Subject: Six-axis floor robots for our body shops

We build car bodies at several plants and need a new six-axis industrial robot arm for spot welding and part handling. We would take 3,000 a year. We run the arms and pay for every repair, so we want a middle-priced machine. The purchase price matters, but a stopped line costs us more.

The arm must carry 165 kg, with the load's centre of mass up to 250 mm ahead of the tool face and 200 mm off its axis. It must reach at least 2.4 m from its vertical axis to the centre of the wrist, and turn a full circle on its base with no dead sector. We need 100°/s on the three main axes, 130°/s on the first two wrist axes and 200°/s on the last, all at once. The wrist should bend 110° each way and its two rolling axes should turn 300° each way. Repeatability should be 0.3 mm either way.

The arm works through window openings. The wrist, and the 800 mm of arm behind its bending axis, must pass a 300 mm square.

Tools fit ISO 9409-1-125-6-M10. Our floor plates have eight M20 anchors. Measured from the vertical axis, forward and then to each side, they lie at 284/240, 240/284, -250/240 and -208/284 mm. Our cranes allow 1,300 kg for the arm. The control cabinet stands apart and supplies 200 V three-phase servo power. The arm should average no more than 2.5 kW.

We also need 20 signal lines and a 10 mm air hose brought up to the upper arm for our tools. There is weld spatter and dust, so the body must meet IP54.

Our own fitters must be able to change any motor with the arm still on its floor plate and no joint taken apart.

The designer's answer:

**What the load asks of each axis**

The load weighs 165 × 9.81 = 1,620 N. I put the tool face 215 mm ahead of the wrist centre, so the load's centre lies √(465² + 200²) = 506 mm from it. That is 820 N m on J4 and J5, and 1,620 × 0.2 = 324 N m on J6. The bought reducers are rated 1,200, 1,200 and 700 N m. What is left carries the head's own weight and its acceleration.

For the reach I take a lower arm of 1,075 mm and a forearm of 1,280 mm set 225 mm above J3. With J2 set 312 mm forward and leaning 76°, the wrist centre is at 312 + 1,043 + 1,300 = 2,655 mm.

J3 then carries 1,620 × 1.81 = 2,900 N m of load. With my estimates of 65 kg for the wrist and 35 kg for the forearm the total is about 4,000 N m, against 4,400 rated.

J1 carries no weight, only inertia, about 2,700 kg m² at full stretch and 480 more from its motor's rotor. Its peak of 12,000 N m gives 3.8 rad/s², so it reaches 100°/s in 0.5 s.

**Holding the arm up**

At full reach J2 would carry about 9,300 N m, nearly twice what a 5,000 N m reducer is rated for. A counterweight on a 0.5 m lever would need about 1,100 kg to take 5,400 N m off it, which breaks the mass limit. A gas spring is compact but must be kept charged. Steel springs need no charging, which suits an owner who does the repairs.

Three nested coils stand in a can that swings on trunnions behind the shoulder. They pull a 45 mm rod on a pin 240 mm behind J2. Together they give about 57 N/mm. They are squeezed from 570 mm free to 407 mm with the arm upright, and to 173 mm at the forward limit, so the pull grows from 9 to 23 kN.

The hardest posture is a backward lean of about 35° with the load reached over to the rear. There the load and the arm give about 7,100 N m, and the springs return 12.4 kN × 0.177 m = 2,200 N m. J2 is left with 4,900 N m.

**A forearm that passes the window**

Motors at the wrist would be the simplest drive. Three of them weigh 43 kg, which adds 43 × 9.81 × 1.3 = 550 N m to J3, more than its margin. They would also fill the window. So all three sit behind the elbow and drive concentric shafts of 60.3, 45 and 25 mm through the forearm.

The outer shaft turns a hollow reducer at the front of the forearm. The middle one drives J5 through a mitre pair. The inner one drives J6 through a mitre pair, three spur gears and a second mitre pair. Across the straight wrist the section is 239 × 222 mm. No wire enters the wrist, so J4 and J6 can turn 360° each way.

The price is coupling: J4 turns the motors of J5 and J6, and J5 turns that of J6. With all three at the speeds asked, the J6 motor runs at (200 × 108.5 + 2 × 130 × 3.5) / 6 = 3,770 rpm, under its 4,000.

**A full turn, with the cables in the middle**

A motor on the J1 axis would block the best way for the cables. It stands beside the axis and drives a hollow 64:1 reducer through gears of 34 and 106 teeth. The cables rise through a 78 mm bore. Below it a 1,400 mm loop hangs in three glide blocks and takes the twist, 180° over 1.4 m or about 130° a metre.

A fixed stop post would end J1 about 8° short each way. Mine slides 60 mm either side in a pocket of the base, so the turret's dog carries it along and stops 2.5° past 180°.

**One-sided arm, motors on the outside**

A fork would carry the lower arm on both sides but enclose the J2 motor. I carry the arm on its left side only. The reducers' own bearings take the tilting moment, and the J2 and J3 motors come out to the right. Thirty-three M12 screws hold the arm to the J2 reducer. At about 65 kN each and a friction of 0.12 they hold 33 × 65 × 0.12 × 0.119 = 31 kN m, against a drive peak of 12.5.

**Stops that give way first**

J2 meets polyurethane buffers. J3 meets a soft 36 mm steel pin in a polyurethane sleeve. The pin yields right through at about 51 kN, and the drive's peak gives 11,000 / 0.228 = 48 kN. The J1 post yields at about 57 kN against 37. A hard run-in is meant to bend a cheap piece, which is then changed, and spare the castings.

No stop on one joint can guard every posture. With J2 at 76° and J3 at -76° the wrist centre would lie 331 mm ahead of J1 and 130 mm above the floor, which is inside the base. So the controller must narrow J3's range with the angle of J2, by limits not worked out yet, and keep the forearm and wrist clear of the turret, the base and the floor.

**Iron, aluminium and gears at 3,000 a year**

This volume pays for patterns and cores. The base is cast iron. The turret, lower arm, elbow, wrist and balancer can are ductile iron, which stands shocks. All are sand-cast with 3 mm of stock on the main machined faces, and the lower arm is hollow.

The forearm is A356 aluminium, gravity die-cast round a core and heat-treated. In iron it would weigh 2.6 times as much, ahead of a J3 with little margin. Its tube is 152 mm across with a 12 mm wall, and the static stress just ahead of the tapered root is about 3.0 × 10⁶ / 171,000 = 18 MPa. Fatigue at J3's peak torque must still be calculated.

The gears are 16MnCr5, hobbed, case-hardened and ground on the flanks. The cable covers and brackets are cut from sheet. Motors, reducers, mitre gears, bearings and seals are bought.

**Cables, air and dirt**

From the turret the harness climbs the outer face of the lower arm in a closed conduit, held by clamps, and loops behind J3. Twenty-four signal lines and a 10 mm hose end at a panel on the elbow's front. O-rings close the motor and reducer faces, lip seals the shafts, foam gaskets the panels, and split glands the cable entries.

**Assembly and repair**

The build runs upward: base, J1 reducer, turret, J2 with the lower arm, balancer, elbow, shafts, forearm. The wrist is shimmed on a bench and goes on as one unit with eighteen screws. The harness and its covers come last.

Each motor has two plugs and four flange screws, and draws its pinion or input gear out with it. Its brake goes too, so the arm must be propped first. At J2 it must be held down too: without a load, leaning 76°, it weighs 4,700 N m against the springs' 5,400. The balancer's pins slide out without a press, but only once the springs' pull is off them, and that is never under 9 kN. A steel bridge, supplied with the arms, takes this pull. Four M8 screws hold it to the can's rear, in vents that are tapped for them, at 9.3 / 4 = 2.3 kN each. With the arm upright and the can's rubber plug out, its M20 screw pushes the piston forward until the rod pin is loose. The bridge stays on while the balancer is off the arm.

To open the can on a bench, the rod's eye and its nut come off, and the bridge lets the piston down on the can's floor. Four M12 studs, 240 mm long and supplied with the bridge, take the place of four of the front plate's eight screws. Once the other four are out, the nuts on the studs let the plate off slowly, over the 160 mm or so that the springs still push. The bridge and studs aren't in the model yet.

**Check against the request**

- Payload of 165 kg at the stated offset: to be tested. J2 carries 4,900 of its 5,000 N m and J3 4,000 of its 4,400 on estimated masses, so the static loads aren't shown to stay inside the ratings. The parts must be weighed first, and J2 may need stiffer springs.
- Reach 2.4 m: met, 2,655 mm.
- Full turn: met, 180° each way.
- Speeds: met by the gearing. J2 is the slowest main axis, 24,000 / 210 = 114°/s.
- Wrist bend and roll: met, 125° and 360° each way.
- Repeatability 0.3 mm: to be tested. The J6 gear train is the weak spot. Its summed play is about 0.16 mm at 200 mm off the axis when the load does not hold the teeth to one side.
- Window: met, 239 × 222 mm, and 208 mm across the forearm.
- Tool face and anchors: met, six M10 on 125 mm and eight holes at your points.
- Mass 1,300 kg: met on an estimate of 1,170 kg, to be weighed.
- Average power 2.5 kW: to be tested.
- IP54: missed at the balancer can, whose four M8 vents are open and need filter plugs; the rest is to be tested.
- Signal lines and air: met, 24 lines and one hose.
- Motor changes: met, with the arm propped, and at J2 held down too.
- Life: reducers and springs to be worked out once you give the duty cycle.
- Price: not costed, quotes still to be asked for.

One more need is missed: stops that surely hold. J3's pin has only about 6% in hand over the drive's peak, and none when the weight of arm and load pushes the same way: (11,000 + 4,000) / 0.228 = 66 kN. The motion comes on top. Load, wrist and forearm make about 670 kg m² round J3, and at 24,000 / 185 = 130°/s, or 2.26 rad/s, they carry 0.5 × 670 × 2.26² = 1,700 J. The motor's rotor, 9 kg and 104 mm across, has about 0.012 kg m² and turns at 4,000 rpm, or 419 rad/s. That adds 0.5 × 0.012 × 419² = 1,050 J, which makes about 2,750 J in all. Before release a pin and sleeve must be worked out that stop the loaded arm from full speed, with enough travel to take up this energy, and the boss in the lower arm and the two faces of the elbow that strike the pin must stay the stronger. The model doesn't have such a stop: it has the 36 mm pin with its present boss and elbow faces. J1 and J2 need the same work. At 120°/s J1 carries about 7,000 J, which would bend its post by 7,000 / 57 = 123 mm, more than the 104 mm that it stands above its foot. On J2 the load alone brings 2,600 J, or 186 kN over the buffer's 14 mm.

design.py (build123d, millimetres) builds the pieces and their assembly, and ends with product, the parts list, where each made piece names the folder of its shop programs. Its other words: bodies: what moves as one, the first standing still; joins: how the copies of a body hold; joints: a tree, each at 0 in the pose drawn; loops: pins that close a linkage; couples: gears, screws, belts and cables; followers: pushed along until they touch; springs: their two ends; order: each copy with the way it comes from, and how far; show: about six seconds of the product at work; stands: false if it is held, hung or bolted down; mounted: what a wall, door or bench holds; pushed: stays until it is moved on; yearly: how many are made in a year; spec: the ratings, loads, sizes and flows of such a product; drives: what moves each axis; tools: tool points with their payload; harnesses: wires and cables with their ends, holds and runs, cut to length. Part 1 of 5:

FILE: design.py
"""Six-axis floor robot for 165 kg, with a spring balancer and an in-line wrist.

Every link is drawn in a frame of its own with the robot at its zero: x forward, y to its left, z up.
"""
import math
from dataclasses import dataclass
from functools import cache

from build123d import *


# ---------------------------------------------------------------- axes
SHOULDER_X, SHOULDER_Z = 312, 670       # J2, from J1 and from the floor
ARM_LENGTH = 1075                       # J2 to J3
FOREARM_Z, FOREARM_LENGTH = 225, 1280   # J4 above J3, and on to the wrist centre
FLANGE_X = 215                          # wrist centre to the tool face
J1_POSE, J2_POSE, J3_POSE = 3, -30, -10     # J3 is counted from square to the lower arm
J1_RANGE, J2_RANGE, J3_RANGE = (-180, 180), (-60, 76), (-76, 150)
J4_RANGE, J5_RANGE, J6_RANGE = (-360, 360), (-125, 125), (-360, 360)
TRUNNION_X, TRUNNION_Z, BALANCER_Y = -367, 640, 150
CRANK = 240                             # the balancer's pin, behind J2

X, Y, Z = Vector(1, 0, 0), Vector(0, 1, 0), Vector(0, 0, 1)
ORIGIN = Vector(0, 0, 0)

BASE = Rot(0, 0, 180)
TURRET = BASE * Rot(0, 0, J1_POSE)
SHOULDER = TURRET * Pos(SHOULDER_X, 0, SHOULDER_Z)
ARM = SHOULDER * Rot(0, J2_POSE, 0)
ARM_TOP = ARM * Pos(0, 0, ARM_LENGTH)
ELBOW = ARM_TOP * Rot(0, -J3_POSE, 0)
FOREARM = ELBOW * Pos(0, 0, FOREARM_Z)
WRIST = FOREARM * Pos(FOREARM_LENGTH, 0, 0)
ROD_RUN = SHOULDER_X - CRANK * math.cos(math.radians(J2_POSE)) - TRUNNION_X
ROD_DROP = TRUNNION_Z - SHOULDER_Z - CRANK * math.sin(math.radians(J2_POSE))
BALANCER = TURRET * Pos(TRUNNION_X, BALANCER_Y, TRUNNION_Z) * Rot(0, math.degrees(math.atan2(ROD_DROP, ROD_RUN)), 0)
ROD_EYE = BALANCER * Pos(math.hypot(ROD_RUN, ROD_DROP), 0, 0)

# ---------------------------------------------------------------- shop standards
STOCK = 3           # machining stock on castings
SEAT_STOCK = 2      # the same, under screw heads
GASKET, GASKET_SEAT, GASKET_RIM = 3, 2, 9       # closed-cell foam, the depth of its recess, and that recess's width round a window
PLAY = 0.04         # off the diameter of a pilot or a sliding shaft
WIDE_PLAY = 0.14    # the same, from 160 across
PRESS = 0.03        # on the diameter of a pressed shaft
GRIP = 0.02         # k5 and N6: under a turning bearing ring or a keyed gear
FINE_GRIP = 0.012   # the same, on 20 to 25 across
FINE_PLAY = 0.01    # g6: under a standing bearing ring, and in a needle bearing
SHIM = 0.5          # drawn; each shim is chosen when its mesh is set
LEAD = 0.6          # lead-in chamfer
EDGE_BREAK = 0.3    # off the square edges of machined faces and holes, which are drawn sharp
PITCH = {4: 0.7, 5: 0.8, 6: 1, 8: 1.25, 10: 1.5, 12: 1.75, 16: 2, 20: 2.5, 30: 2}
GREASE_PITCH = 1
CLEAR = {4: 4.5, 5: 5.5, 6: 6.6, 8: 9, 10: 11, 12: 13.5, 16: 17.5, 20: 22}
COUNTERBORE = {6: 11, 8: 15, 10: 18, 12: 20, 16: 26}
CAP_HEAD = {4: (7, 3), 5: (8.5, 4), 6: (10, 5), 8: (13, 6), 10: (16, 8), 12: (18, 10), 16: (24, 14), 20: (30, 17)}     # ISO 4762: head, key
DOWEL_LENGTH, DOWEL_SLIP = {6: 16, 10: 24}, 0.03       # a dowel stays in one piece, and the other slips over it
DOWEL_LAND, DOWEL_EASE = 0.15, 0.01     # a diamond dowel's lands: their width in diameters, and how far they are ground under size (g6)


# ---------------------------------------------------------------- drawing aids
def polar(radius, degrees, centre=(0, 0)):
    return centre[0] + radius * math.cos(math.radians(degrees)), centre[1] + radius * math.sin(math.radians(degrees))


def spot(axis, level, u=0, v=0):
    """A point by its level along an axis; u, v are y, z across X, x, z across Y and x, y across Z."""
    return Vector(level, u, v) if axis.X else Vector(u, level, v) if axis.Y else Vector(u, v, level)


def spots(axis, level, places):
    return [spot(axis, level, *place) for place in places]


def pointing(axis, degrees):
    """The direction at so many degrees across an axis."""
    return spot(axis, 0, *polar(1, degrees))


def ring_of(radius, angles, centre=(0, 0)):
    return [polar(radius, angle, centre) for angle in angles]


def evenly(count, first=0):
    return [first + 360 * k / count for k in range(count)]


def in_groups(middles, count, step):
    return [middle + step * (k - (count - 1) / 2) for middle in middles for k in range(count)]


def corners(u, v, centre=(0, 0)):
    return [(centre[0] + a * u, centre[1] + b * v) for a, b in ((1, 1), (-1, 1), (-1, -1), (1, -1))]


def oblong(u0, v0, u1, v1, radius=0):
    return [(u0, v0, radius), (u1, v0, radius), (u1, v1, radius), (u0, v1, radius)]


def stadium(run, width):
    """An outline with round ends, whose centres lie at the origin and so far along the first axis."""
    return oblong(-width / 2, -width / 2, run + width / 2, width / 2, width / 2)


def octagon(across, cut, radius=0):
    """A square with its corners cut back by so much along each side."""
    a, b = across / 2, across / 2 - cut
    return [(u, v, radius) for u, v in ((a, b), (b, a), (-b, a), (-a, b), (-a, -b), (-b, -a), (b, -a), (a, -b))]


def both_sides(half):
    """An outline that is symmetric about its first axis, from the half above it."""
    return half + [(u, -v, *rest) for u, v, *rest in reversed(half)]


def rounded_corners(points):
    """For each corner (u, v) or (u, v, radius): where the side before it ends, the arc's middle, and where the next side starts."""
    found = []
    for before, (u, v, *radius), after in zip(points[-1:] + points[:-1], points, points[1:] + points[:1]):
        here = Vector(u, v)
        if not radius or not radius[0]:
            found.append((here, None, here))
            continue
        back, on = (Vector(*before[:2]) - here).normalized(), (Vector(*after[:2]) - here).normalized()
        half = math.acos(back.dot(on)) / 2
        leg, inset = radius[0] / math.tan(half), radius[0] / math.sin(half) - radius[0]
        found.append((here + back * leg, here + (back + on).normalized() * inset, here + on * leg))
    return found


def outline(points, place=lambda u, v: Vector(u, v)):
    """A face through corners (u, v) or (u, v, radius)."""
    turns, edges = rounded_corners(points), []
    for (start, middle, end), (following, _, _) in zip(turns, turns[1:] + turns[:1]):
        if middle is not None:
            edges.append(Edge.make_three_point_arc(*(place(p.X, p.Y) for p in (start, middle, end))))
        if (following - end).length > 1e-4:
            edges.append(Edge.make_line(place(end.X, end.Y), place(following.X, following.Y)))
    return Face(Wire(edges))


def bevelled(points):
    """The outline with a chamfer in place of each radius."""
    return [(end.X, end.Y) for start, middle, finish in rounded_corners(points) for end in ((start,) if middle is None else (start, finish))]


def sketch(points, axis, level):
    return outline(points, lambda u, v: spot(axis, level, u, v))


def slab(points, axis, start, end, edge=0, draft=0, ease=fillet):
    """An outline extruded along X, Y or Z between two levels, with rounded or chamfered edges; with draft, only its far edge is so."""
    with BuildPart() as part:
        faces = (sketch(order, axis, start) for order in (points, points[::-1]))
        extrude(next(face for face in faces if face.normal_at().dot(axis) * (end - start) > 0), amount=abs(end - start), taper=draft)
        if edge:
            levels = [end] if draft else [start, end]
            ease([e for e in part.edges() if any(all(abs((e @ t).dot(axis) - s) < 1e-3 for t in (0, 0.4, 1)) for s in levels)], edge)
    return part.part


def turned(profile, axis=Z, centre=(0, 0)):
    """A profile of (radius, level) or (radius, level, corner radius), revolved about X, Y or Z."""
    with BuildPart() as part:
        revolve(outline(profile, lambda r, s: spot(axis, s, centre[0] + r, centre[1])), Axis(spot(axis, 0, *centre), axis))
    return part.part


def steps(outside, inside=(), lead=LEAD):
    """The profile of a stepped round piece from (diameter, from, to) outside and inside, with a lead-in on each standing edge."""
    path = [(d / 2, s) for d, a, b in outside for s in (a, b)]
    first, last = outside[0][1], outside[-1][2]
    bores = [(d / 2, s) for d, a, b in reversed(inside) for s in (b, a)]
    if not bores or bores[0][1] < last:
        bores = [(0, last)] + ([(0, bores[0][1])] if bores else []) + bores
    if bores[-1][1] > first:
        bores += ([(0, bores[-1][1])] if bores[-1][0] else []) + [(0, first)]
    path, profile = path + bores, []
    for before, here, after in zip(path[-1:] + path[:-1], path, path[1:] + path[:1]):
        back, on = Vector(*before) - Vector(*here), Vector(*after) - Vector(*here)
        if lead and here[0] and on.cross(back).Z > 0 and min(back.length, on.length) > 1.5 * lead:
            profile += [(here[0] + way.X, here[1] + way.Y) for way in (back.normalized() * lead, on.normalized() * lead)]
        else:
            profile.append(here)
    return profile


def drum(d, axis, start, end, centre=(0, 0), bore=0, edge=0):
    a, b = sorted((start, end))
    return turned([(bore / 2, a), (d / 2, a, edge), (d / 2, b, edge), (bore / 2, b)], axis, centre)


def facing(at, out, across=None):
    """The place of something that stands at a point with its z along out, and its x along across."""
    return Plane(origin=at, x_dir=across, z_dir=out).location


# ---------------------------------------------------------------- machined features; the programs are written from the same records
@dataclass
class Seat:
    """A round machined face or bore: from rise above the point to depth below it, round a hole that is rough across."""
    name: str
    at: Vector
    out: Vector
    d: float
    depth: float = 0
    rise: float = 0
    rough: float = 0
    fit: bool = False       # H7, with a lead-in
    boss: float = 0         # a pilot of this diameter is left standing
    flared: bool = False    # its wall rises at 45 degrees, and leaves no sharp rim

    def solids(self):
        r, inner = self.d / 2, self.boss / 2
        side = [(r, -LEAD), (r + LEAD, 0)] if self.fit and not self.boss and not self.rise else [(r + self.rise * self.flared, self.rise)]
        return [turned([(inner, -self.depth), (r, -self.depth), *side, (inner, self.rise)]).moved(facing(self.at, self.out))]


@dataclass
class Flat:
    """Flat machined faces, length along one way by width, each cut from a pad that stands up to rise above it."""
    name: str
    at: list
    out: Vector
    along: Vector
    length: float
    width: float
    rise: float = STOCK

    def solids(self):
        return [slab(oblong(-self.length / 2, -self.width / 2, self.length / 2, self.width / 2), Z, 0, self.rise + 1).moved(facing(p, self.out, self.along)) for p in self.at]


@dataclass
class BackFace:
    """A round face that looks away from the spindle, cut from its boss through the bore in its middle."""
    name: str
    at: Vector
    out: Vector
    d: float
    bore: float
    rise: float = STOCK

    def solids(self):
        return [drum(self.d, Z, 0, self.rise + 1).moved(facing(self.at, self.out))]


@dataclass
class BackSpots:
    """Spot faces for screw heads that look away from the spindle, each cut through its own hole."""
    name: str
    at: list
    out: Vector
    d: float
    rise: float = SEAT_STOCK

    def solids(self):
        return [drum(self.d, Z, 0, self.rise + 1).moved(facing(p, self.out)) for p in self.at]


@dataclass
class BackRim:
    """The back of a flange that is d across, faced from its edge in to the land that is left."""
    name: str
    at: Vector
    out: Vector
    d: float
    land: float
    rise: float = 2 * SEAT_STOCK

    def solids(self):
        return [drum(self.d + 2, Z, 0, self.rise + 1, bore=self.land).moved(facing(self.at, self.out))]


@dataclass
class Recess:
    """A milled oblong with round corners about a point, from rise above it to depth below; round a cored window only its rim is cut."""
    name: str
    at: Vector
    out: Vector
    along: Vector
    length: float
    width: float
    radius: float
    depth: float = 0
    rise: float = 0
    rim: float = 0

    def edge(self, inset=0):
        u, v = self.length / 2 - inset, self.width / 2 - inset
        return oblong(-u, -v, u, v, max(self.radius - inset, 0))

    @property
    def floor(self):
        return facing(self.at - self.out * self.depth, self.out, self.along)

    def solids(self):
        return [slab(self.edge(), Z, 0, self.depth + self.rise + 0.5).moved(self.floor)]


@dataclass
class Pocket:
    """A milled pocket with round ends, whose centres lie at the point and a run along from it."""
    name: str
    at: Vector
    out: Vector
    along: Vector
    run: float
    width: float
    depth: float

    def solids(self):
        return [slab(stadium(self.run, self.width), Z, -self.depth, 0.5).moved(facing(self.at, self.out, self.along))]


@dataclass
class Holes:
    """Like holes from a face: drilled, tapped or reamed to depth, under a spot face (diameter) that starts rise above it."""
    name: str
    at: list
    out: Vector
    d: float
    depth: float
    kind: str = "drill"
    through: bool = False
    spot_face: float = 0
    rise: float = 0
    fine: float = 0         # the pitch, if it is not the coarse one
    countersink: float = 0  # its diameter, where the face slopes and an edge break would not go all round

    @property
    def pitch(self):
        return self.fine or PITCH.get(self.d, 0)

    @property
    def pilot(self):
        return round((self.d - self.pitch) * 10 + 0.01) / 10 if self.kind == "tap" else self.d

    @property
    def drilled(self):
        return self.depth + (2 * self.pitch if self.kind == "tap" and not self.through else 0)

    def solids(self):
        r, wide = self.d / 2, self.spot_face / 2
        tip = 0.3 * self.d if self.kind == "drill" and not self.through else 0
        floor = [(0, -self.drilled), (self.pilot / 2, -self.drilled), (self.pilot / 2, -self.depth)] if self.drilled > self.depth else [(0, -self.depth - tip)]
        mouth = [(r, 0), (wide, 0), (wide, self.rise), (0, self.rise)] if wide else [(r, self.rise), (0, self.rise)]
        if self.countersink:
            mouth = [(r, r - self.countersink / 2), (self.countersink / 2, 0), (0, 0)]
        hole = turned(floor + [(r, -self.depth)] + mouth)
        return [hole.moved(facing(p, self.out)) for p in self.at]

    def places(self, frame=Location(), lift=0):
        """Where the screws stand whose heads bear so far above these holes."""
        return [frame * facing(p + self.out * lift, self.out) for p in self.at]

    def threads(self):
        return [{"male": False, "d": self.d, "pitch": self.pitch, "from": list(p), "to": list(p - self.out * self.depth)} for p in self.at if self.kind == "tap"]


@dataclass
class Dowel:
    """The pin that clocks a joint face about its pilot, whose axis runs through centre: pressed half its length into one piece, it stands out into the other."""
    at: Vector
    out: Vector
    d: float = 6
    centre: tuple = (0, 0, 0)

    @property
    def half(self):
        return DOWEL_LENGTH[self.d] / 2

    @property
    def place(self):
        return facing(self.at - self.out * self.half, self.out, self.out.cross(self.at - Vector(self.centre)))

    @property
    def seat(self):
        return Holes("dowel", [self.at], self.out, self.d, self.half + 1, "ream")

    def socket(self, shift=ORIGIN):
        """Its hole in the other piece, in whose frame the joint lies so far shifted."""
        return Holes("dowel", [self.at + shift], -self.out, self.d + DOWEL_SLIP, self.half + 1, "ream")


@dataclass
class Groove:
    """An O-ring's groove in a face, which squeezes it by a fifth; round, or drawn out along x by a straight run."""
    at: Vector
    out: Vector
    bore: float
    cord: float = 3
    run: float = 0

    @property
    def width(self):
        return self.cord + 1

    @property
    def depth(self):
        return 0.8 * self.cord

    @property
    def place(self):
        return facing(self.at - self.out * self.depth / 2, self.out, X if self.run else None)

    def line(self, offset=0):
        """The cord's middle line, or a line so far outside it."""
        r = (self.bore + self.cord) / 2 + offset
        return oblong(-r, -r, self.run + r, r, r)

    def solids(self):
        mean, levels = self.bore + self.cord, (-self.depth / 2, self.depth / 2 + 1)
        if not self.run:
            return [drum(mean + self.width, Z, *levels, bore=mean - self.width).moved(self.place)]
        return [(slab(self.line(self.width / 2), Z, *levels) - slab(self.line(-self.width / 2), Z, *levels)).moved(self.place)]


@dataclass
class Keyway:
    """A closed seat for a round-ended key, in a shaft along Z, on its +X side."""
    d: float
    level: float
    width: float = 6
    length: float = 16
    depth: float = 3.5

    @property
    def place(self):
        return facing(Vector(self.d / 2 - self.depth, 0, self.level), X, Z)

    def solids(self):
        return [slab(oblong(-self.length / 2, -self.width / 2, self.length / 2, self.width / 2, self.width / 2), Z, 0, 2 * self.depth).moved(self.place)]


@dataclass
class HubKeyway:
    """A broached keyway in a bore along Z, on its +X side, after DIN 6885."""
    d: float
    start: float
    end: float
    width: float = 6
    depth: float = 2.8

    def solids(self):
        return [slab(oblong(0, -self.width / 2, self.d / 2 + self.depth, self.width / 2), Z, self.start, self.end)]


@dataclass
class Relief:
    """A groove in a bore along Z, into which a blind broach runs out."""
    d: float
    start: float
    end: float

    def solids(self):
        return [drum(self.d, Z, self.start, self.end)]


@dataclass
class Waist:
    """A square groove, down to d, round a step that is so far across."""
    name: str
    d: float
    start: float
    end: float
    across: float

    def solids(self):
        return [drum(self.across, Z, self.start, self.end, bore=self.d)]


@dataclass
class Neck:
    """A groove round a shaft along Z: a level floor, and a radius up from each end of it."""
    d: float
    start: float
    end: float
    radius: float = 5

    def solids(self):
        floor, r = self.d / 2, self.radius
        return [turned([(floor, self.start - r, r), (floor + 2 * r, self.start - r), (floor + 2 * r, self.end + r), (floor, self.end + r, r)])]


def cut(*features):
    """Takes the features out of the part that is being built."""
    add([solid for feature in features for solid in feature.solids()], mode=Mode.SUBTRACT)


def tapped(name, at, out, d, engaged):
    """Blind tapped holes for screws that go in so far."""
    return Holes(name, at, out, d, math.ceil(engaged + 1.5 * PITCH[d]), "tap")


def flange_back(d, land, level, blend):
    """The cast profile of a flange's back: a bevel at its rim and a blend at its root, on both of which the facing runs out at 45 degrees."""
    bevel, foot = SEAT_STOCK + 1, land / 2 + SEAT_STOCK
    return [(d / 2, level - bevel), (d / 2 - bevel, level), (foot, level), (foot - blend, level + blend, blend)]


def grease_ports(name, at, out, wall, way=6, through=True, thread=10):
    """The ways through a wall, and at their mouths the thread M10x1 for a nipple or a taper plug."""
    return [Holes(f"{name} grease way", at, out, way, wall, through=through), Holes(f"{name} grease thread", at, out, 10, thread, "tap", fine=GREASE_PITCH)]


def zero_hole(axis, at, out):
    """One of a joint's two gauge holes: the mastering gauge's pins enter both only at the joint's zero"""
    return Holes(f"J{axis} zero", [at], out, 6, 8, "ream", rise=1)


def clearance(name, at, out, d, grip, sunk=0):
    """Through holes for screws whose heads bear at these points, sunk so far below the face."""
    return Holes(name, at, out, CLEAR[d], grip, through=True, spot_face=COUNTERBORE[d] if sunk else 0, rise=sunk)


# ---------------------------------------------------------------- motors (bought; flange face at z = 0, shaft along +z)
@dataclass(frozen=True)
class Motor:
    square: float
    corner: float       # cut from the body's corners, to pass the screws
    flange: float
    pilot: float
    bolt_circle: float
    screw: int
    shaft: float
    shaft_length: float
    key: tuple          # width, depth in the hub
    rotor: float
    stator_end: float
    brake_end: float
    cap_end: float
    cap: float
    socket: float       # the power plug's thread

    def bolts(self, centre=(0, 0)):
        return ring_of(self.bolt_circle / 2, evenly(4, 45), centre)


MAIN_MOTOR = Motor(174, 52, 18, 114.3, 200, 12, 35, 79, (10, 3.3), 104, 170, 228, 270, 124, 40)
WRIST_MOTOR = Motor(130, 39, 12, 110, 145, 8, 22, 36, (6, 2.8), 72, 150, 196, 236, 104, 23)
MOTOR_PILOT = 4

# ---------------------------------------------------------------- J1
BASE_TOP = 212
J1_CASE_Z = (264, 290, 312)             # flange, seat, top of the pilot
J1_FLANGE_D, J1_PILOT_D, J1_CARRIER_D, J1_BAND_D, J1_SPIGOT_D = 568, 440, 400, 480, 200
J1_CASE_BOLTS = ring_of(260, [a for a in evenly(24, 7.5) if a not in (7.5, 22.5, 187.5, 232.5, 247.5, 352.5)])    # none under drum, buffer, cheek and motor
J1_CARRIER_BOLTS = ring_of(160, in_groups((60, 180, 300), 6, 14))
J1_MODULE, J1_PINION_TEETH, J1_WHEEL_TEETH, J1_REDUCTION = 2.5, 34, 106, 64
J1_MOTOR_ANGLE, J1_MOTOR_Z = 240, 405
J1_MOTOR_AT = polar(J1_MODULE * (J1_PINION_TEETH + J1_WHEEL_TEETH) / 2, J1_MOTOR_ANGLE)
J1_GEAR_Z = (326, 346)
PIPE_D, PIPE_BORE, PIPE_SEAT, PIPE_TOP = 90, 78, 86, 384
J1_WAYS_R, J1_OUTLET_ANGLE = 126, 240   # fresh grease comes in above the reducer, and drives the old down through it and out of the base
J1_ZERO_ANGLE = 43
J1_CARRIER_DOWEL, J1_CASE_DOWEL = Dowel(spot(Z, BASE_TOP, 155), -Z, 10), Dowel(spot(Z, J1_CASE_Z[1], *polar(260, 15)), Z, 10)

# ---------------------------------------------------------------- J2 and J3 (levels are y)
J2_SEAT, J2_FLANGE_TOP, J2_OUTPUT, J2_MOTOR_Y = 50, 82, 170, -10
J2_FLANGE_D, J2_PILOT_D, J2_NOSE_D, J2_CARRIER_D, J2_RATIO = 456, 380, 326, 290, 210
J2_CASE_BOLTS = ring_of(210, evenly(24))
J2_ARM_BOLTS = ring_of(119, in_groups((0, 120, 240), 11, 10))
J3_SEAT, J3_FLANGE_TOP, J3_OUTPUT, J3_MOTOR_Y = 150, 182, 248, 100
J3_FLANGE_D, J3_PILOT_D, J3_BAND_D, J3_CARRIER_D, J3_RATIO = 380, 320, 314, 250, 185
J3_CASE_BOLTS = ring_of(175, evenly(24, 2.5))
J3_ARM_BOLTS = ring_of(102, in_groups((30, 150, 270), 8, 13))
CASE_PILOT = 16                         # length of the pilots on the J2 and J3 cases
HOOK_ANGLE, OVERRUN = 40, 2.5           # the striking face on the lower arm; travel past the limits to the buffers
BUFFER_D, BUFFER_H, BUFFER_STUD = 56, 14, 10
J2_CASE_DOWEL, J2_CARRIER_DOWEL = Dowel(spot(Y, J2_SEAT, *polar(210, 97.5)), -Y, 10), Dowel(spot(Y, J2_OUTPUT, -119), Y, 10)
J3_CASE_DOWEL, J3_CARRIER_DOWEL = Dowel(spot(Y, J3_SEAT, *polar(175, 235)), -Y, 10), Dowel(spot(Y, J3_OUTPUT, 0, 102), Y, 10)
# The stop of J3: a pin in a polyurethane sleeve, which two faces of the elbow meet 6 degrees past the limits
J3_STOP_R, J3_STRIKERS = 228, (-15.5, 90.5)
STOP_PIN_D, STOP_PIN_Y, STOP_SLEEVE = 36, (108, 168, 223), (64, 26)       # the pin's free end, and its seat's mouth and floor; the sleeve's outside and length
J3_ZERO_X = 30

# ---------------------------------------------------------------- wrist drives (levels are x, from J3)
WRIST_MOTOR_X, FOREARM_ROOT, FOREARM_END, J4_OUTPUT = 115, 252, 996, 1056
WRIST_MODULE, WRIST_PINION_TEETH, WRIST_FACE = 2, 20, 18
WHEEL_TEETH = {4: 95, 5: 90, 6: 70}
WHEEL_X = {4: 197, 5: 177, 6: 157}
WRIST_MOTOR_ANGLE = {4: 146, 5: 218, 6: 65}
WRIST_MOTOR_AT = {n: polar(WRIST_MODULE * (WRIST_PINION_TEETH + WHEEL_TEETH[n]) / 2, WRIST_MOTOR_ANGLE[n], (0, FOREARM_Z)) for n in (4, 5, 6)}
WRIST_REDUCTION = {4: 33, 5: 35, 6: 31}
ROOT_BOLTS = ring_of(114, evenly(12, 15))
ROOT_FLANGE_D, ROOT_PILOT_D = 262, 200
J4_FLANGE_D, J4_PILOT_D, J4_SPIGOT_D = 204, 160, 90
J4_CASE_BOLTS = ring_of(93, evenly(16, 11.25))
J4_WRIST_BOLTS = ring_of(68, evenly(18))
ROOT_DOWEL = Dowel(spot(X, FOREARM_ROOT, 116, FOREARM_Z), X, 10, (0, 0, FOREARM_Z))
J4_CASE_DOWEL, J4_CARRIER_DOWEL = Dowel(spot(X, FOREARM_END, 93), -X), Dowel(spot(X, J4_OUTPUT, *polar(68, 50)), X)

# ---------------------------------------------------------------- wrist (from its centre)
BODY_REAR, BODY_RIGHT, BODY_LEFT = J4_OUTPUT - FOREARM_LENGTH, -57, 63
J5_RING_Y, J5_RING_D, J5_CARRIER_D, J5_PILOT_D, J5_SPIGOT_D = (-88, -59), 222, 166, 180, 88
J5_BODY_BOLTS = ring_of(72, in_groups((97, 263), 3, 17))
J5_CASE_BOLTS = ring_of(101, evenly(16, 11.25))
HEAD_FRONT, HEAD_LEFT, COVER_Y, COUNTER_X = 150, 95, 109, 108
J6_PLATE, J6_PILOT_D, J6_OUTPUT, J6_CARRIER_D = octagon(176, 28, 4), 110, 197, 120
J6_CASE_BOLTS = corners(75, 50) + corners(50, 75)
J6_FLANGE_BOLTS = ring_of(49.5, evenly(12, 15))
SPUR_TEETH, SPUR_Y = 27, (75, 93)
J5_ZERO_ANGLE = 132
J5_CASE_DOWEL, J5_CARRIER_DOWEL = Dowel(spot(Y, J5_RING_Y[0], 101), Y), Dowel(spot(Y, BODY_RIGHT, 68), -Y)
J6_CASE_DOWEL, J6_CARRIER_DOWEL = Dowel(spot(X, HEAD_FRONT, 0, -72), -X), Dowel(spot(X, J6_OUTPUT, *polar(49.5, 30)), X)

# Ball bearings, clearance C3: bore, outside, width. Only one ring of each is pressed; the outer ring slides into an H7 seat, except in the idler
BEARINGS = {"61822": (110, 140, 16), "61915": (75, 105, 16), "61912": (60, 85, 13), "61907": (35, 55, 10),
            "6308": (40, 90, 23), "6007": (35, 62, 14), "61904": (20, 37, 9), "61805": (25, 37, 7)}
RING_SEAT = {size: outside for size, (_, outside, _) in BEARINGS.items()}
NEEDLE_CUP, THRUST_BEARING, THRUST_WASHER = (22, 28, 20), (22.2, 36.5, 3.6), 0.8      # HK 2220; NTA-1423 between two washers TRA-1423

# ---------------------------------------------------------------- cable clamps
CLAMP_BLOCK, CLAMP_WIDTH, CLAMP_SHEET, CLAMP_BOLTS = 68, 44, 3, 52
CLAMP_BORES = {"Base clamp block": 34, "Turret clamp block": 29, "Sleeve clamp block": 57}
CLAMP_PLATE_T, ARM_PAD_Y = 4, (279, 305)
LOWER_CLAMP = facing(Vector(15, ARM_PAD_Y[0] + CLAMP_PLATE_T, 285), Y, X)       # on the lower arm; x across the sleeve, y along it
UPPER_CLAMP = facing(Vector(-5, ARM_PAD_Y[1] + CLAMP_PLATE_T, 868), Y, X) * Rot(0, 0, -12)
CLAMP_FEET = [(-CLAMP_BOLTS, 0), (CLAMP_BOLTS, 0)]
CLAMP_TAIL = [(CLAMP_BOLTS, 48), (CLAMP_BOLTS, 74)]


def on(place, points):
    """Points of a place's own x and y, in the frame that it stands in."""
    return [(place * Pos(*point)).position for point in points]


# ================================================================ base
BASE_FRONT, BASE_SIDE, FOOT_REAR, BASE_REAR = 345, 320, -288, -418
FOOT_H, DECK_Z, BOX_Z, BOX_SIDE, BASE_WALL, RING_D, TOP_PLATE = 45, 160, 205, 185, 15, 500, 36
ANCHORS = [(x, side * y) for side in (1, -1) for x, y in ((284, 240), (240, 284), (-250, 240), (-208, 284))]
BATTERY_X, BATTERY_Z, BATTERY_WINDOW, BATTERY_PAD = -96, 80, 84, (124, 144)
BATTERY_BOLTS = corners(52, 62, (BATTERY_X, BATTERY_Z))
PANEL_Z, PANEL_WINDOW, PANEL_PAD = 108, (250, 120), (312, 172)
PANEL_BOLTS = [(y, PANEL_Z + z) for y in (139, 0, -139) for z in (76, -76)]
POST_AT = (-383, 108)
# The stop of J1: the turret's dog carries a post along a pocket to its end, so that J1 passes 180 degrees each way and no more
# Its long foot slides in grease, and would lock only at a friction of 0.6; a polyurethane pad, boxed in by the pocket and the plate, meets it at each end.
STOP_X, STOP_D, STOP_TOP, DOG_WIDTH = -328, (46, 36, 34), 308, 56       # the post at its root, at the dog and at its top
STOP_FOOT, STOP_PLAY, STOP_PAD = (150, 76, 20), (1.5, 1), (56, 20, 12)      # length, width, height; play across and above; width, height, thickness
STOP_Y = [side * round((DOG_WIDTH + STOP_D[1]) / 2 - STOP_X * math.tan(math.radians(OVERRUN))) for side in (-1, 1)]
STOP_POCKET = Recess("stop pocket", spot(Z, BOX_Z, STOP_X), Z, Y, 2 * (STOP_Y[1] + STOP_PAD[2]) + STOP_FOOT[0], STOP_FOOT[1] + STOP_PLAY[0], 10, STOP_FOOT[2] + STOP_PLAY[1])
STOP_BOLTS = corners(52, 60, (STOP_X, 0)) + corners(52, 18, (STOP_X, 0)) + both_sides([(STOP_X + 8, 162)])
STOP_FACE, STOP_BOSS_Z, STOP_FLOOR_Z, STOP_PLATE_T = (130, 348), 176, 164, 15
STOP_EDGE = [(STOP_X + u, v, 6) for u, v in both_sides([(STOP_FACE[0] / 2, 76), (46, 96), (46, 150), (24, STOP_FACE[1] / 2), (-24, STOP_FACE[1] / 2), (-24, 146), (-44, 126), (-44, 96), (-STOP_FACE[0] / 2, 76)])]
LIFTING_EYES = both_sides([(322, 138, DECK_Z), (-385, 158, BOX_Z)])     # for four M20 eyebolts
BASE_CLAMP = facing(Vector(-209, -88, 140), -Z, pointing(Z, 50))        # within reach of the panel's window; the harness loops from here to the pipe
GUIDE_R, GUIDE_ANGLES, GUIDE_BORE = 150, (290, 20, 110), 54     # the loop hangs from the ceiling in three glide blocks, clear of the floor
GUIDES = [facing(spot(Z, BASE_TOP - TOP_PLATE, *polar(GUIDE_R, angle)), -Z, pointing(Z, angle)) for angle in GUIDE_ANGLES]
EARTH_AT = Vector(-345, -138, STOP_FLOOR_Z - 8)
FLOOR_Z, FLOOR_BOLTS = 12, both_sides([(301, 110), (20, 292), (-320, 152)])        # the plate that closes the base below
BASE_TOOLING = corners(22, 272, (100, 0))       # tooling holes in the deck, tapped and plugged after milling
EYE_SEAT = 1.5

J1_DRAIN_R, J1_DRAIN_Z = 158, 194
J1_OUTLET = grease_ports("J1 outlet", [spot(Z, J1_DRAIN_Z, *polar(RING_D / 2 + 1, J1_OUTLET_ANGLE))], pointing(Z, J1_OUTLET_ANGLE), RING_D / 2 - 5 - J1_DRAIN_R, way=9)
DECK_HOLES = Holes("deck plugs", spots(Z, DECK_Z, BASE_TOOLING), Z, 10, BASE_WALL, "tap", True, fine=GREASE_PITCH)
STOP_HOLES = tapped("stop plate", spots(Z, BOX_Z, STOP_BOLTS), Z, 10, 15)
BASE_UNDER = [Flat("feet", [spot(Z, 0, -36, 0)], -Z, X, 790, 660),
              Holes("anchor holes", spots(Z, 0, ANCHORS), -Z, 24, FOOT_H + 1, through=True)]
ANCHOR_SEATS = Holes("anchor seats", spots(Z, FOOT_H - 2, ANCHORS), Z, 24, 1, through=True, spot_face=40, rise=3)
BASE_ABOVE = [Seat("reducer face", spot(Z, BASE_TOP), Z, RING_D + 4, rise=STOCK + 1, rough=PIPE_SEAT - 8),
              Seat("carrier pilot", spot(Z, BASE_TOP), Z, J1_SPIGOT_D, 6, rough=PIPE_SEAT - 8, fit=True),
              Seat("pipe seat", spot(Z, BASE_TOP - 6), Z, PIPE_SEAT, TOP_PLATE - 5, rough=PIPE_SEAT - 8, fit=True),
              tapped("carrier screws", spots(Z, BASE_TOP, J1_CARRIER_BOLTS), Z, 16, 22),      # blind, under the grease room
              ANCHOR_SEATS, J1_CARRIER_DOWEL.socket(),
              Seat("grease gallery", spot(Z, BASE_TOP), Z, 2 * J1_WAYS_R + 22, 5, boss=2 * J1_WAYS_R - 22),
              Pocket("way to the outlet", spot(Z, BASE_TOP, *polar(J1_WAYS_R, J1_OUTLET_ANGLE)), Z, pointing(Z, J1_OUTLET_ANGLE), J1_DRAIN_R - J1_WAYS_R, 22, 5),
              Seat("drain", spot(Z, BASE_TOP - 5, *polar(J1_DRAIN_R, J1_OUTLET_ANGLE)), Z, 20, BASE_TOP - J1_DRAIN_Z, rise=5),
              Flat("stop face", [spot(Z, BOX_Z, STOP_X)], Z, Y, STOP_FACE[1] + 4, STOP_FACE[0] + 4), STOP_POCKET, STOP_HOLES,
              *(Seat("eyebolt seat", Vector(x, y, z - EYE_SEAT), Z, 42, rise=EYE_SEAT + 1, flared=True) for x, y, z in LIFTING_EYES)]
PANEL_SEAT = Recess("gasket seat", spot(X, BASE_REAR, 0, PANEL_Z), -X, -Y, *(size + 2 * GASKET_RIM for size in PANEL_WINDOW), 12 + GASKET_RIM, GASKET_SEAT, rim=GASKET_RIM)
BATTERY_SEAT = Recess("gasket seat", spot(Y, BASE_SIDE, BATTERY_X, BATTERY_Z), Y, X, *[BATTERY_WINDOW + 2 * GASKET_RIM] * 2, 8 + GASKET_RIM, GASKET_SEAT, rim=GASKET_RIM)
BASE_BEHIND = [Flat("panel face", [PANEL_SEAT.at], -X, Y, PANEL_PAD[0] + 4, PANEL_PAD[1] + 4), PANEL_SEAT]
BASE_LEFT = [Flat("battery face", [BATTERY_SEAT.at], Y, X, BATTERY_PAD[0] + 4, BATTERY_PAD[1] + 4), BATTERY_SEAT]
BASE_FIRST = [Holes("tooling holes", spots(Z, DECK_Z, BASE_TOOLING), Z, 8.5, BASE_WALL + 1, through=True)]
BATTERY_HOLES = tapped("battery box", spots(Y, BASE_SIDE, BATTERY_BOLTS), Y, 6, 11)
PANEL_HOLES = tapped("panel", spots(X, BASE_REAR, PANEL_BOLTS), -X, 6, 9)
POST_HOLE = tapped("post", [spot(Z, BOX_Z, *POST_AT)], Z, 12, 14)
BASE_CLAMP_HOLES = tapped("clamp", on(BASE_CLAMP, CLAMP_FEET), -Z, 6, 9)
GUIDE_HOLES = tapped("guides", [at for place in GUIDES for at in on(place, CLAMP_FEET)], -Z, 6, 9)
EARTH_HOLE = tapped("earth", [EARTH_AT], -Z, 6, 9)
FLOOR_HOLES = tapped("bottom plate", spots(Z, FLOOR_Z, FLOOR_BOLTS), -Z, 6, 10)
FORK_PADS = [(BASE_SIDE, [(152, 80), (152, 130)]), (BOX_SIDE + 3, [(-384, 65), (-384, 120)])]
BASE_JIG = [BATTERY_HOLES, PANEL_HOLES, POST_HOLE, BASE_CLAMP_HOLES, GUIDE_HOLES, EARTH_HOLE, FLOOR_HOLES, DECK_HOLES, *J1_OUTLET,
            *(Holes("fork brackets", spots(Y, side * y, places), Y * side, 10, 11, "tap") for side in (1, -1) for y, places in FORK_PADS),
            tapped("eyebolts", [Vector(x, y, z - EYE_SEAT) for x, y, z in LIFTING_EYES], Z, 20, 30), zero_hole(1, spot(Z, 194, *polar(RING_D / 2 + 4, J1_ZERO_ANGLE)), pointing(Z, J1_ZERO_ANGLE)),
            Holes("stop lug", [Vector(-8, 288, 180)], Y, 16, 22, "tap")]


@cache
def base_outside():
    with BuildPart() as part:
        feet = both_sides([(BASE_FRONT, BASE_SIDE - 35, 8), (BASE_FRONT - 35, BASE_SIDE, 8), (FOOT_REAR + 20, BASE_SIDE, 8), (FOOT_REAR, BASE_SIDE - 20, 8)])
        add(slab(feet, Z, -STOCK, FOOT_H, 4, draft=1.5))
        walls = both_sides([(BASE_FRONT, 168, 10), (258, 168, 20), (176, 250, 20), (176, BASE_SIDE, 10), (-166, BASE_SIDE, 10), (-166, 250, 20), (-226, BOX_SIDE, 20), (-300, BOX_SIDE, 10)])
        add(slab(walls, Z, -STOCK, DECK_Z, 6, draft=1.5))
        add(slab(oblong(BASE_REAR + 1, -BOX_SIDE - 2, -215, BOX_SIDE + 2, 14), Z, -STOCK, BOX_Z, 8, draft=1.5))
        add(turned([(0, DECK_Z - 5), (RING_D / 2 + 26, DECK_Z - 5), (RING_D / 2 + 26, DECK_Z + 0.5), (RING_D / 2 + 1.5, DECK_Z + 1.5, 22), (RING_D / 2, BASE_TOP + STOCK, 10), (0, BASE_TOP + STOCK)]))
        add(slab(STOP_EDGE, Z, BOX_Z - 10, BOX_Z + STOCK, draft=1.5))
        add(slab(oblong(RING_D / 2 - 10, -12, RING_D / 2 + 5, 12, 3), Z, DECK_Z, 205, draft=1.5).rotate(Axis.Z, J1_ZERO_ANGLE))
        add(slab(oblong(284, -95, 332, 95, 10), Z, DECK_Z + 1, DECK_Z - 3, draft=10), mode=Mode.SUBTRACT)
        # lugs for the optional stops of J1
        add(slab(oblong(-34, 235, 18, 286, 6), Z, DECK_Z - 5, 203, 3, draft=1.5))
        add(slab(oblong(200, -162, 284, -112, 8), Z, DECK_Z - 5, 210, 4, draft=1.5))
        # upright pads for the battery box, the brackets, the stop and the panel
        add(slab([(u, v, 6) for u, v in corners(BATTERY_PAD[0] / 2, BATTERY_PAD[1] / 2, (BATTERY_X, BATTERY_Z))], Y, BASE_SIDE - 12, BASE_SIDE + STOCK))
        for side in (1, -1):
            for y, ((x, low), (_, high)) in FORK_PADS:
                add(slab(oblong(x - 14, low - 20, x + 14, high + 20, 6), Y, side * (y - 12), side * y, 1, ease=chamfer))
        add(slab(oblong(-24, 165, 8, 196, 4), Y, 270, 288))
        add(slab([(u, v, 8) for u, v in corners(PANEL_PAD[0] / 2, PANEL_PAD[1] / 2, (0, PANEL_Z))], X, BASE_REAR - STOCK, BASE_REAR + 12))
        add(slab(oblong(-28, -10, 28, 88, 5), X, BASE_FRONT - 18, BASE_FRONT + 5), mode=Mode.SUBTRACT)     # locating notch
    return part.part


@cache
def base_room():
    """Open to the floor, with windows for the batteries and the panel"""
    with BuildPart() as part:
        side = BASE_SIDE - BASE_WALL - 4
        add(slab(both_sides([(310, 148, 15), (248, 148, 30), (157, 240, 30), (157, side, 12), (-134, side, 12), (-134, 250, 20), (-216, 162, 30), (-280, 162)]), Z, -STOCK - 2, DECK_Z - BASE_WALL, 8, draft=1))
        add(slab(oblong(BASE_REAR + 18, -164, -232, 164, 15), Z, -STOCK - 2, BOX_Z - BASE_WALL, 8, draft=1))
        add(turned([(0, 100), (232, 100), (230, BASE_TOP - TOP_PLATE, 14), (0, BASE_TOP - TOP_PLATE)]))
        add(drum(PIPE_SEAT - 8, Z, 150, BASE_TOP + STOCK + 2))
        add(slab([(u, v, 8) for u, v in corners(BATTERY_WINDOW / 2, BATTERY_WINDOW / 2, (BATTERY_X, BATTERY_Z))], Y, 236, BASE_SIDE + STOCK + 2))
        add(slab([(u, v, 12) for u, v in corners(PANEL_WINDOW[0] / 2, PANEL_WINDOW[1] / 2, (0, PANEL_Z))], X, BASE_REAR - STOCK - 2, BASE_REAR + 40))
        add([slab(oblong(-66, -13, 66, 13, 8), Z, -70, 0).moved(BASE_CLAMP), drum(22, Z, EARTH_AT.Z, BOX_Z, (EARTH_AT.X, EARTH_AT.Y))], mode=Mode.SUBTRACT)
        add([slab(oblong(BASE_REAR, -124, STOP_X + STOP_FACE[0] / 2, 124, 10), Z, BOX_Z, STOP_BOSS_Z, draft=1.5),
             slab(oblong(STOP_X - 49, -176, STOP_X + 52, 176, 6), Z, BOX_Z, STOP_FLOOR_Z, 4, draft=1.5)], mode=Mode.SUBTRACT)
        add([turned([(0, z - 52), (22, z - 52, 8), (24, z), (0, z)], Z, (x, y)) for x, y, z in LIFTING_EYES], mode=Mode.SUBTRACT)
        rib = slab(oblong(-12, -12, 28, 12, 10), Z, BOX_Z, FLOOR_Z, draft=0.5)
        add([rib.moved(Pos(*at) * Rot(0, 0, wall)) for at, wall in zip(FLOOR_BOLTS, (0, 90, 90, -90, -90, 0))], mode=Mode.SUBTRACT)
    return part.part


def make_base():
    with BuildPart() as part:
        add(base_outside())
        add(base_room(), mode=Mode.SUBTRACT)
        cut(*BASE_FIRST, *BASE_UNDER, *BASE_ABOVE, *BASE_BEHIND, *BASE_LEFT, *BASE_JIG)
    return part.part


# ================================================================ turret
J2_AT = (SHOULDER_X, SHOULDER_Z)
TABLE_Z, TURRET_FLANGE, DRUM_D, HUB_TOP = (352, 370), 312, 464, 384
CAP_Z, CAP_SIDE, CAP_BOLTS, HUB_BORE, GLAND_HOLE = 386, 116, corners(49, 49), 98, 60      # the cap that shuts the cable pipe, and turns with the turret
CHEEK_T, CHEEK_BOSS, CHEEK_OUT, CHEEK_IN = 20, 24, 350, -50
TRUNNION_D, TRUNNION_SEAT, TRUNNION_AT = 50, 55, (TRUNNION_X, TRUNNION_Z)
TRUNNION_FACES, TRUNNION_BOLTS = ((CHEEK_OUT, Y), (CHEEK_IN, -Y)), ring_of(39, evenly(4, 45))
FRONT_BUFFER = facing(spot(Y, 55, *polar(268, HOOK_ANGLE - J2_RANGE[1] - OVERRUN, J2_AT)), spot(Y, 0, *polar(1, HOOK_ANGLE - J2_RANGE[1] - OVERRUN + 90)), Y) * Pos(0, 0, -BUFFER_H)
LUG_R = 44          # the balancer's lug on the lower arm, which is also its rear stop
REAR_BUFFER = Pos(SHOULDER_X, 116, SHOULDER_Z) * Rot(0, J2_RANGE[0] - OVERRUN, 0) * Pos(-CRANK - 12, 0, -LUG_R - BUFFER_H)
TURRET_CLAMP = facing(Vector(32, 150, TABLE_Z[1]), Z, X)
BRACKET_BOLTS, J1_INLET = [(44, 421), (44, 473)], Vector(320, 0, 320)
TABLE_RIBS = {-30: 305, -15: 370, 15: 350, 30: 305, 60: 325}      # angle: how far the rib slants out under the table
GUSSETS, GUSSET_T, FOOT_Y = [(176, -140, 520), (272, -136, 484), (366, -98, 490)], 20, (-30, 14, 46)     # x, foot and height of each; the foot's right face, its web, its left face
FOOT_NOSE = [(500, 496, 10), (470, 520)]       # the foot ends below the front buffer's pad, so that the hook meets nothing but the buffer
CENTRE_FLOAT = 0.5      # over the centre gear's upper bearing; the gear rests on the lower one

# Tooling holes
TURRET_FIRST = [Holes("table", spots(Z, TABLE_Z[0] + 0.5, [(-245, 290), (110, 290), (330, -54)]), -Z, 8.5, 18, through=True),
                Holes("outer cheek", spots(Y, CHEEK_OUT, [(-60, 520), (-280, 610)]), Y, 6.8, CHEEK_T + 1, through=True),
                Holes("foot", spots(Y, FOOT_Y[2], [(225, 405), (408, 425)]), Y, 8.5, FOOT_Y[2] - FOOT_Y[0] + 1, through=True),
                Holes("inner cheek", [spot(Y, CHEEK_IN, -280, 610)], -Y, 6.8, CHEEK_T + 1, through=True)]
J1_CASE_SEATS = BackSpots("seats of the case screws", spots(Z, TURRET_FLANGE - SEAT_STOCK, J1_CASE_BOLTS), Z, 21)
TURRET_UNDER = [Seat("case face", spot(Z, J1_CASE_Z[1]), -Z, J1_FLANGE_D, rise=STOCK + 1, rough=J1_PILOT_D - 6),
                Seat("case pilot", spot(Z, J1_CASE_Z[1]), -Z, J1_PILOT_D, 24, rough=J1_PILOT_D - 6, fit=True),
                Seat("bearing seat", spot(Z, 349), -Z, RING_SEAT["61822"], 16 + CENTRE_FLOAT, rough=104, fit=True),
                Seat("bearing relief", spot(Z, 365 + CENTRE_FLOAT), -Z, 130, 2 - CENTRE_FLOAT, rough=104),
                Seat("seal seat", spot(Z, 367), -Z, 110, 13, rough=HUB_BORE, fit=True),
                Holes("case screws", spots(Z, J1_CASE_Z[1], J1_CASE_BOLTS), -Z, CLEAR[12], TURRET_FLANGE - J1_CASE_Z[1] + 1, through=True), J1_CASE_SEATS, J1_CASE_DOWEL.socket()]
CAP_GROOVE, CAP_HOLES = Groove(spot(Z, CAP_Z), Z, 104, 2), tapped("pipe cap", spots(Z, CAP_Z, CAP_BOLTS), Z, 6, 8)
J1_MOTOR_HOLES = tapped("J1 motor", spots(Z, J1_MOTOR_Z, MAIN_MOTOR.bolts(J1_MOTOR_AT)), Z, 12, 17)
TURRET_ABOVE = [Flat("motor face", [spot(Z, J1_MOTOR_Z, *J1_MOTOR_AT)], Z, X, 184, 184),
                Seat("motor pilot", spot(Z, J1_MOTOR_Z, *J1_MOTOR_AT), Z, MAIN_MOTOR.pilot, 6, rough=96, fit=True), J1_MOTOR_HOLES,
                Recess("cap face", spot(Z, CAP_Z), Z, X, CAP_SIDE + 4, CAP_SIDE + 4, 10, rise=STOCK, rim=32), CAP_GROOVE]
J2_CASE_HOLES = tapped("J2 case", spots(Y, J2_SEAT, ring_of(210, evenly(24), J2_AT)), Y, 12, 21)

TURRET_LEFT = [Seat("case face", spot(Y, J2_SEAT, *J2_AT), Y, DRUM_D + 2, rise=STOCK + 1, rough=J2_PILOT_D - 6),
               Seat("case pilot", spot(Y, J2_SEAT, *J2_AT), Y, J2_PILOT_D, CASE_PILOT + 2, rough=J2_PILOT_D - 6, fit=True), J2_CASE_HOLES, J2_CASE_DOWEL.socket(spot(Y, 0, *J2_AT))]
J2_MOTOR_HOLES = tapped("J2 motor", spots(Y, J2_MOTOR_Y, MAIN_MOTOR.bolts(J2_AT)), -Y, 12, 17)
TURRET_RIGHT = [Seat("motor face", spot(Y, J2_MOTOR_Y, *J2_AT), -Y, 250, rise=STOCK + 1, rough=84),
                Seat("motor pilot", spot(Y, J2_MOTOR_Y, *J2_AT), -Y, MAIN_MOTOR.pilot, 6, rough=84, fit=True), J2_MOTOR_HOLES]
TURRET_CHEEKS = [[Seat("trunnion face", spot(Y, y, *TRUNNION_AT), out, 116, rise=STOCK + 1, rough=TRUNNION_D - 8),
                  Seat("trunnion bore", spot(Y, y, *TRUNNION_AT), out, TRUNNION_SEAT, CHEEK_BOSS + STOCK + 1, rough=TRUNNION_D - 8, fit=True),
                  BackFace("inner face", spot(Y, y, *TRUNNION_AT) - out * CHEEK_BOSS, -out, 80, TRUNNION_SEAT)] for y, out in TRUNNION_FACES]
BRACKET_HOLES = tapped("bracket", spots(Y, CHEEK_OUT, BRACKET_BOLTS), Y, 8, 12)
TURRET_CLAMP_HOLES = Holes("clamp", on(TURRET_CLAMP, CLAMP_FEET), Z, 6, 10, "tap")
TURRET_INLETS = [grease_ports("J1 inlet", [J1_INLET], X, 104, way=9), grease_ports("J2 inlet", [spot(Y, J2_MOTOR_Y - STOCK, *polar(145, 90, J2_AT))], -Y, 23)]
TURRET_VENT = grease_ports("J1 vent", [spot(Z, 333, *polar(244, 165))], pointing(Z, 165), 28)      # lets the air out at the first filling
TURRET_TIE = Holes("tie post", [Vector(105, -135, TABLE_Z[1])], Z, 6, 10, "tap")
TURRET_JIG = [Holes("ways to the case screws", spots(Z, TABLE_Z[1], J1_CASE_BOLTS), Z, 22, TABLE_Z[1] - TABLE_Z[0] + 1, through=True), BRACKET_HOLES, TURRET_CLAMP_HOLES, CAP_HOLES, TURRET_TIE, *TURRET_INLETS[0], *TURRET_INLETS[1], *TURRET_VENT,
              *(tapped("trunnion pin", spots(Y, y, [(TRUNNION_X + u, TRUNNION_Z + v) for u, v in TRUNNION_BOLTS]), out, 6, 10.5) for y, out in TRUNNION_FACES),
              *(tapped("buffer", [place.position], Plane(place).z_dir, BUFFER_STUD, BUFFER_H) for place in (FRONT_BUFFER, REAR_BUFFER)),
              Holes("fork brackets", spots(Y, CHEEK_OUT + 4, [(x, 338) for x in (70, 46, 22, -226, -250, -274)]), Y, 8, 14, "tap"),
              Holes("equipment pads", spots(Y, CHEEK_OUT + 4, [(-131, 504), (-181, 504), (-8, 425), (-8, 473), (-273, 400), (-273, 440)]), Y, 8, 12, "tap"),
              zero_hole(1, spot(Z, 301, *polar(J1_FLANGE_D / 2, J1_ZERO_ANGLE)), pointing(Z, J1_ZERO_ANGLE)), zero_hole(2, spot(Y, 28, SHOULDER_X + DRUM_D / 2, SHOULDER_Z), X)]


@cache
def turret_outside():
    low, top = TABLE_Z
    with BuildPart() as part:
        # the drum over J1, with its bolting flange and ribs
        add(turned(bevelled([(0, J1_CASE_Z[1] - STOCK), (278.8, J1_CASE_Z[1] - STOCK), (279, J1_CASE_Z[1] + 2), (279, TURRET_FLANGE, 2), (244, TURRET_FLANGE, 3), (244, low), (279, low), (278.5, top, 2),
                             (86, top, 3), (84, HUB_TOP, 2), (0, HUB_TOP)])))
        add(slab([(u, v, 9) for u, v in corners(CAP_SIDE / 2, CAP_SIDE / 2)], Z, HUB_TOP - 1, CAP_Z + STOCK, draft=1.5))
        add([slab([(240, TURRET_FLANGE - 2), (275, TURRET_FLANGE - 2), (TABLE_RIBS.get(angle, 275), low + 2), (240, low + 2)], Y, -12, 12).rotate(Axis.Z, angle)
             for angle in {*range(-150, 181, 30), *TABLE_RIBS}])
        add(slab([(240, TURRET_FLANGE - 2), (275, TURRET_FLANGE - 2), (388, low + 2), (240, low + 2)], Y, FOOT_Y[0], FOOT_Y[2]))
        add(slab([(394, -102, 12), (394, 72, 12), (340, 104, 30), (183, 234, 30), (160, 332, 20), (92, CHEEK_OUT - 2, 10), (-289, CHEEK_OUT - 2, 10), (-289, CHEEK_IN + 2, 10), (100, CHEEK_IN + 2), (220, -162, 20)],
                 Z, low, top, 3, draft=1.5))
        add(slab([(u + J1_MOTOR_AT[0], v + J1_MOTOR_AT[1], 10) for u, v, _ in octagon(182, 12)], Z, low, J1_MOTOR_Z + STOCK, draft=1.1))
        # the shoulder drum, open to the motor, on its foot and gussets
        add(turned([(0, J2_MOTOR_Y - STOCK), (162, J2_MOTOR_Y - STOCK), (170, -20), (177, -45), (180, -48), (196, -48), (200, -45), (DRUM_D / 2, 4, 20), (DRUM_D / 2 - 1, J2_SEAT + STOCK), (0, J2_SEAT + STOCK)], Y, J2_AT))
        foot = [slab([(150, low + 4), (386, low + 4), (422, 392, 20), (430, 436, 15), (500, 456, 15), *FOOT_NOSE, (312, 560), (112, 570), (150, 470, 80)], Y, FOOT_Y[0], FOOT_Y[2], 6),
                *(slab([(0, low + 4), (y, low + 4), (y, top + 6, 4), (-46, z), (-46, z + 50), (0, z + 50)], X, x, x + GUSSET_T, 2, ease=chamfer) for x, y, z in GUSSETS)]
        add([rib - drum(380, Y, -160, 60, J2_AT) for rib in foot])
        add(slab(oblong(-55, -33, 38, 33, 8), Z, -34, 0, 3).moved(FRONT_BUFFER))
        add(slab([(254, top - 4), (254, 390), (300, 432, 10), (335, 432, 10), (352, top - 4)], Y, 40, 144, 4))
        add(slab([(40, top - 4), (70, top - 4), (70, top + 4), (FOOT_Y[2], 434), (40, 434)], X, 320, 388))
        add(slab(oblong(-31, -80, 24, 30, 8), Z, -36, 0, 2, ease=chamfer).moved(REAR_BUFFER))
        # the cheeks that carry the balancer
        add(slab([(90, 320, 8), (90, 385, 10), (66, 398, 10), (62, 500, 20), (-404, 722, 57), (-440, 606, 57), (-364, 556, 60), (-293, 458, 80), (-291, 320, 8)], Y, CHEEK_OUT - CHEEK_T, CHEEK_OUT, 5))
        add(slab([(-96, low + 3), (-150, 777, 40), (-362, 777, 20), (-428, 700, 40), (-428, 600, 40), (-293, 458, 80), (-291, low + 3)], Y, CHEEK_IN, CHEEK_IN + CHEEK_T, 5))
        add(slab([(-286, low + 4), (-269, low + 4), (-270.5, 425, 5), (-284.5, 425, 5)], Y, CHEEK_IN + 10, CHEEK_OUT - 10))
        for y, way in ((CHEEK_OUT, 1), (CHEEK_IN, -1)):
            add([drum(102, Y, y - 8 * way, y + STOCK * way, TRUNNION_AT), drum(76, Y, y - (CHEEK_BOSS + STOCK) * way, y, TRUNNION_AT)])
        pads = [oblong(-200, 478, -112, 530, 6), oblong(6, 324, 84, 352, 5), oblong(-286, 324, -210, 352, 5), oblong(-22, 408, 6, 490, 6), oblong(-284, 385, -262, 455, 6), oblong(-200, 453, -112, 465, 5)]
        add([slab(pad, Y, CHEEK_OUT - 8, CHEEK_OUT + 4, 1.2, ease=chamfer) for pad in pads])
        add(slab(oblong(270, -13, J1_INLET.X, 13, 2), Z, STOP_TOP - 2, low))        # the boss of the J1 inlet
        add(slab(oblong(270, -12, J1_FLANGE_D / 2, 12, 2), Z, J1_CASE_Z[1] + 2, TURRET_FLANGE - 1).rotate(Axis.Z, J1_ZERO_ANGLE))
        # the dog for the stop of J1
        add(slab([(270, -48), (316, -DOG_WIDTH / 2, 10), (372, -DOG_WIDTH / 2, 8), (372, DOG_WIDTH / 2, 8), (312, DOG_WIDTH / 2, 10), (246, 124)], Z, J1_CASE_Z[1] + 2, STOP_TOP, 3))
    return part.part


@cache
def turret_rooms():
    """The grease rooms of J1 and J2, and the cored bores"""
    with BuildPart() as part:
        add(turned(bevelled([(0, J1_CASE_Z[1] - STOCK - 2), (J1_PILOT_D / 2 - STOCK, J1_CASE_Z[1] - STOCK - 2), (J1_PILOT_D / 2 - STOCK, TABLE_Z[0], 6), (88, TABLE_Z[0]), (85, 349), (52, 349), (52, 377),
                             (HUB_BORE / 2, 377), (HUB_BORE / 2, CAP_Z + STOCK + 2), (0, CAP_Z + STOCK + 2)])))
        for (x0, _, z0), (x1, _, _) in zip(GUSSETS, GUSSETS[1:]):      # pockets in the foot
            add(slab([(x0 + GUSSET_T + 1, 378, 8), (x1 - 1, 378, 8), (x1 - 1, 424, 8), (x0 + GUSSET_T + 1, z0 - 56, 8)], Y, FOOT_Y[0] - 2, FOOT_Y[1], 4, draft=1.5, ease=chamfer))
        add(slab([(278, 380, 6), (302, 410, 6), (320, 410, 6), (328, 380, 6)], Y, 146, 72, 3, draft=1.5, ease=chamfer))
        add(drum(96, Z, 316, J1_MOTOR_Z + STOCK + 2, J1_MOTOR_AT))
        add(turned(bevelled([(0, J2_MOTOR_Y - STOCK - 2), (42, J2_MOTOR_Y - STOCK - 2), (42, 21), (122, 21), (134, 8), (J2_PILOT_D / 2 - STOCK, 8, 10), (J2_PILOT_D / 2 - STOCK, J2_SEAT + STOCK + 2), (0, J2_SEAT + STOCK + 2)]), Y, J2_AT))
        for y, way in ((CHEEK_OUT, 1), (CHEEK_IN, -1)):
            add(drum(TRUNNION_D - 8, Y, y - (CHEEK_BOSS + STOCK + 2) * way, y + (STOCK + 2) * way, TRUNNION_AT))
    return part.part


def make_turret():
    with BuildPart() as part:
        add(turret_outside())
        add(turret_rooms(), mode=Mode.SUBTRACT)
        cut(*TURRET_FIRST, *TURRET_UNDER, *TURRET_ABOVE, *TURRET_LEFT, *TURRET_RIGHT, *TURRET_CHEEKS[0], *TURRET_CHEEKS[1], *TURRET_JIG)
    return part.part


# ================================================================ lower arm
J3_AT = (0, ARM_LENGTH)
ARM_PARTING, ARM_WALL = 226, 12
J2_HUB_R, J3_HUB_R, WAIST = 195, 165, 120
J2_HUB_Y, J3_HUB_Y, J2_BOLT_Y, J3_BOLT_Y = 90, 212, 204, 280
ARM_OUTER = [(231, -215), (284, 500), (310, 1260)]      # y, z of the arc that the outer face follows
ARM_INNER = [(44, 150), (72, 560), (160, 910)]
ARM_COVER_Y, ARM_COVER_Z, ARM_WINDOW = 293, 528, (76, 330, 775)
ARM_COVER_BOLTS = corners(64, 102, (0, ARM_COVER_Z))
ARM_BOSSES = [(side * 110, y, z) for side in (1, -1) for y, z in ((288, 428), (298, 678), (309.5, 905))]
HUB_BOSSES, INNER_BOSS = [Vector(175, 249, -40), Vector(-19, 237, -178)], Vector(118, 36, 325)
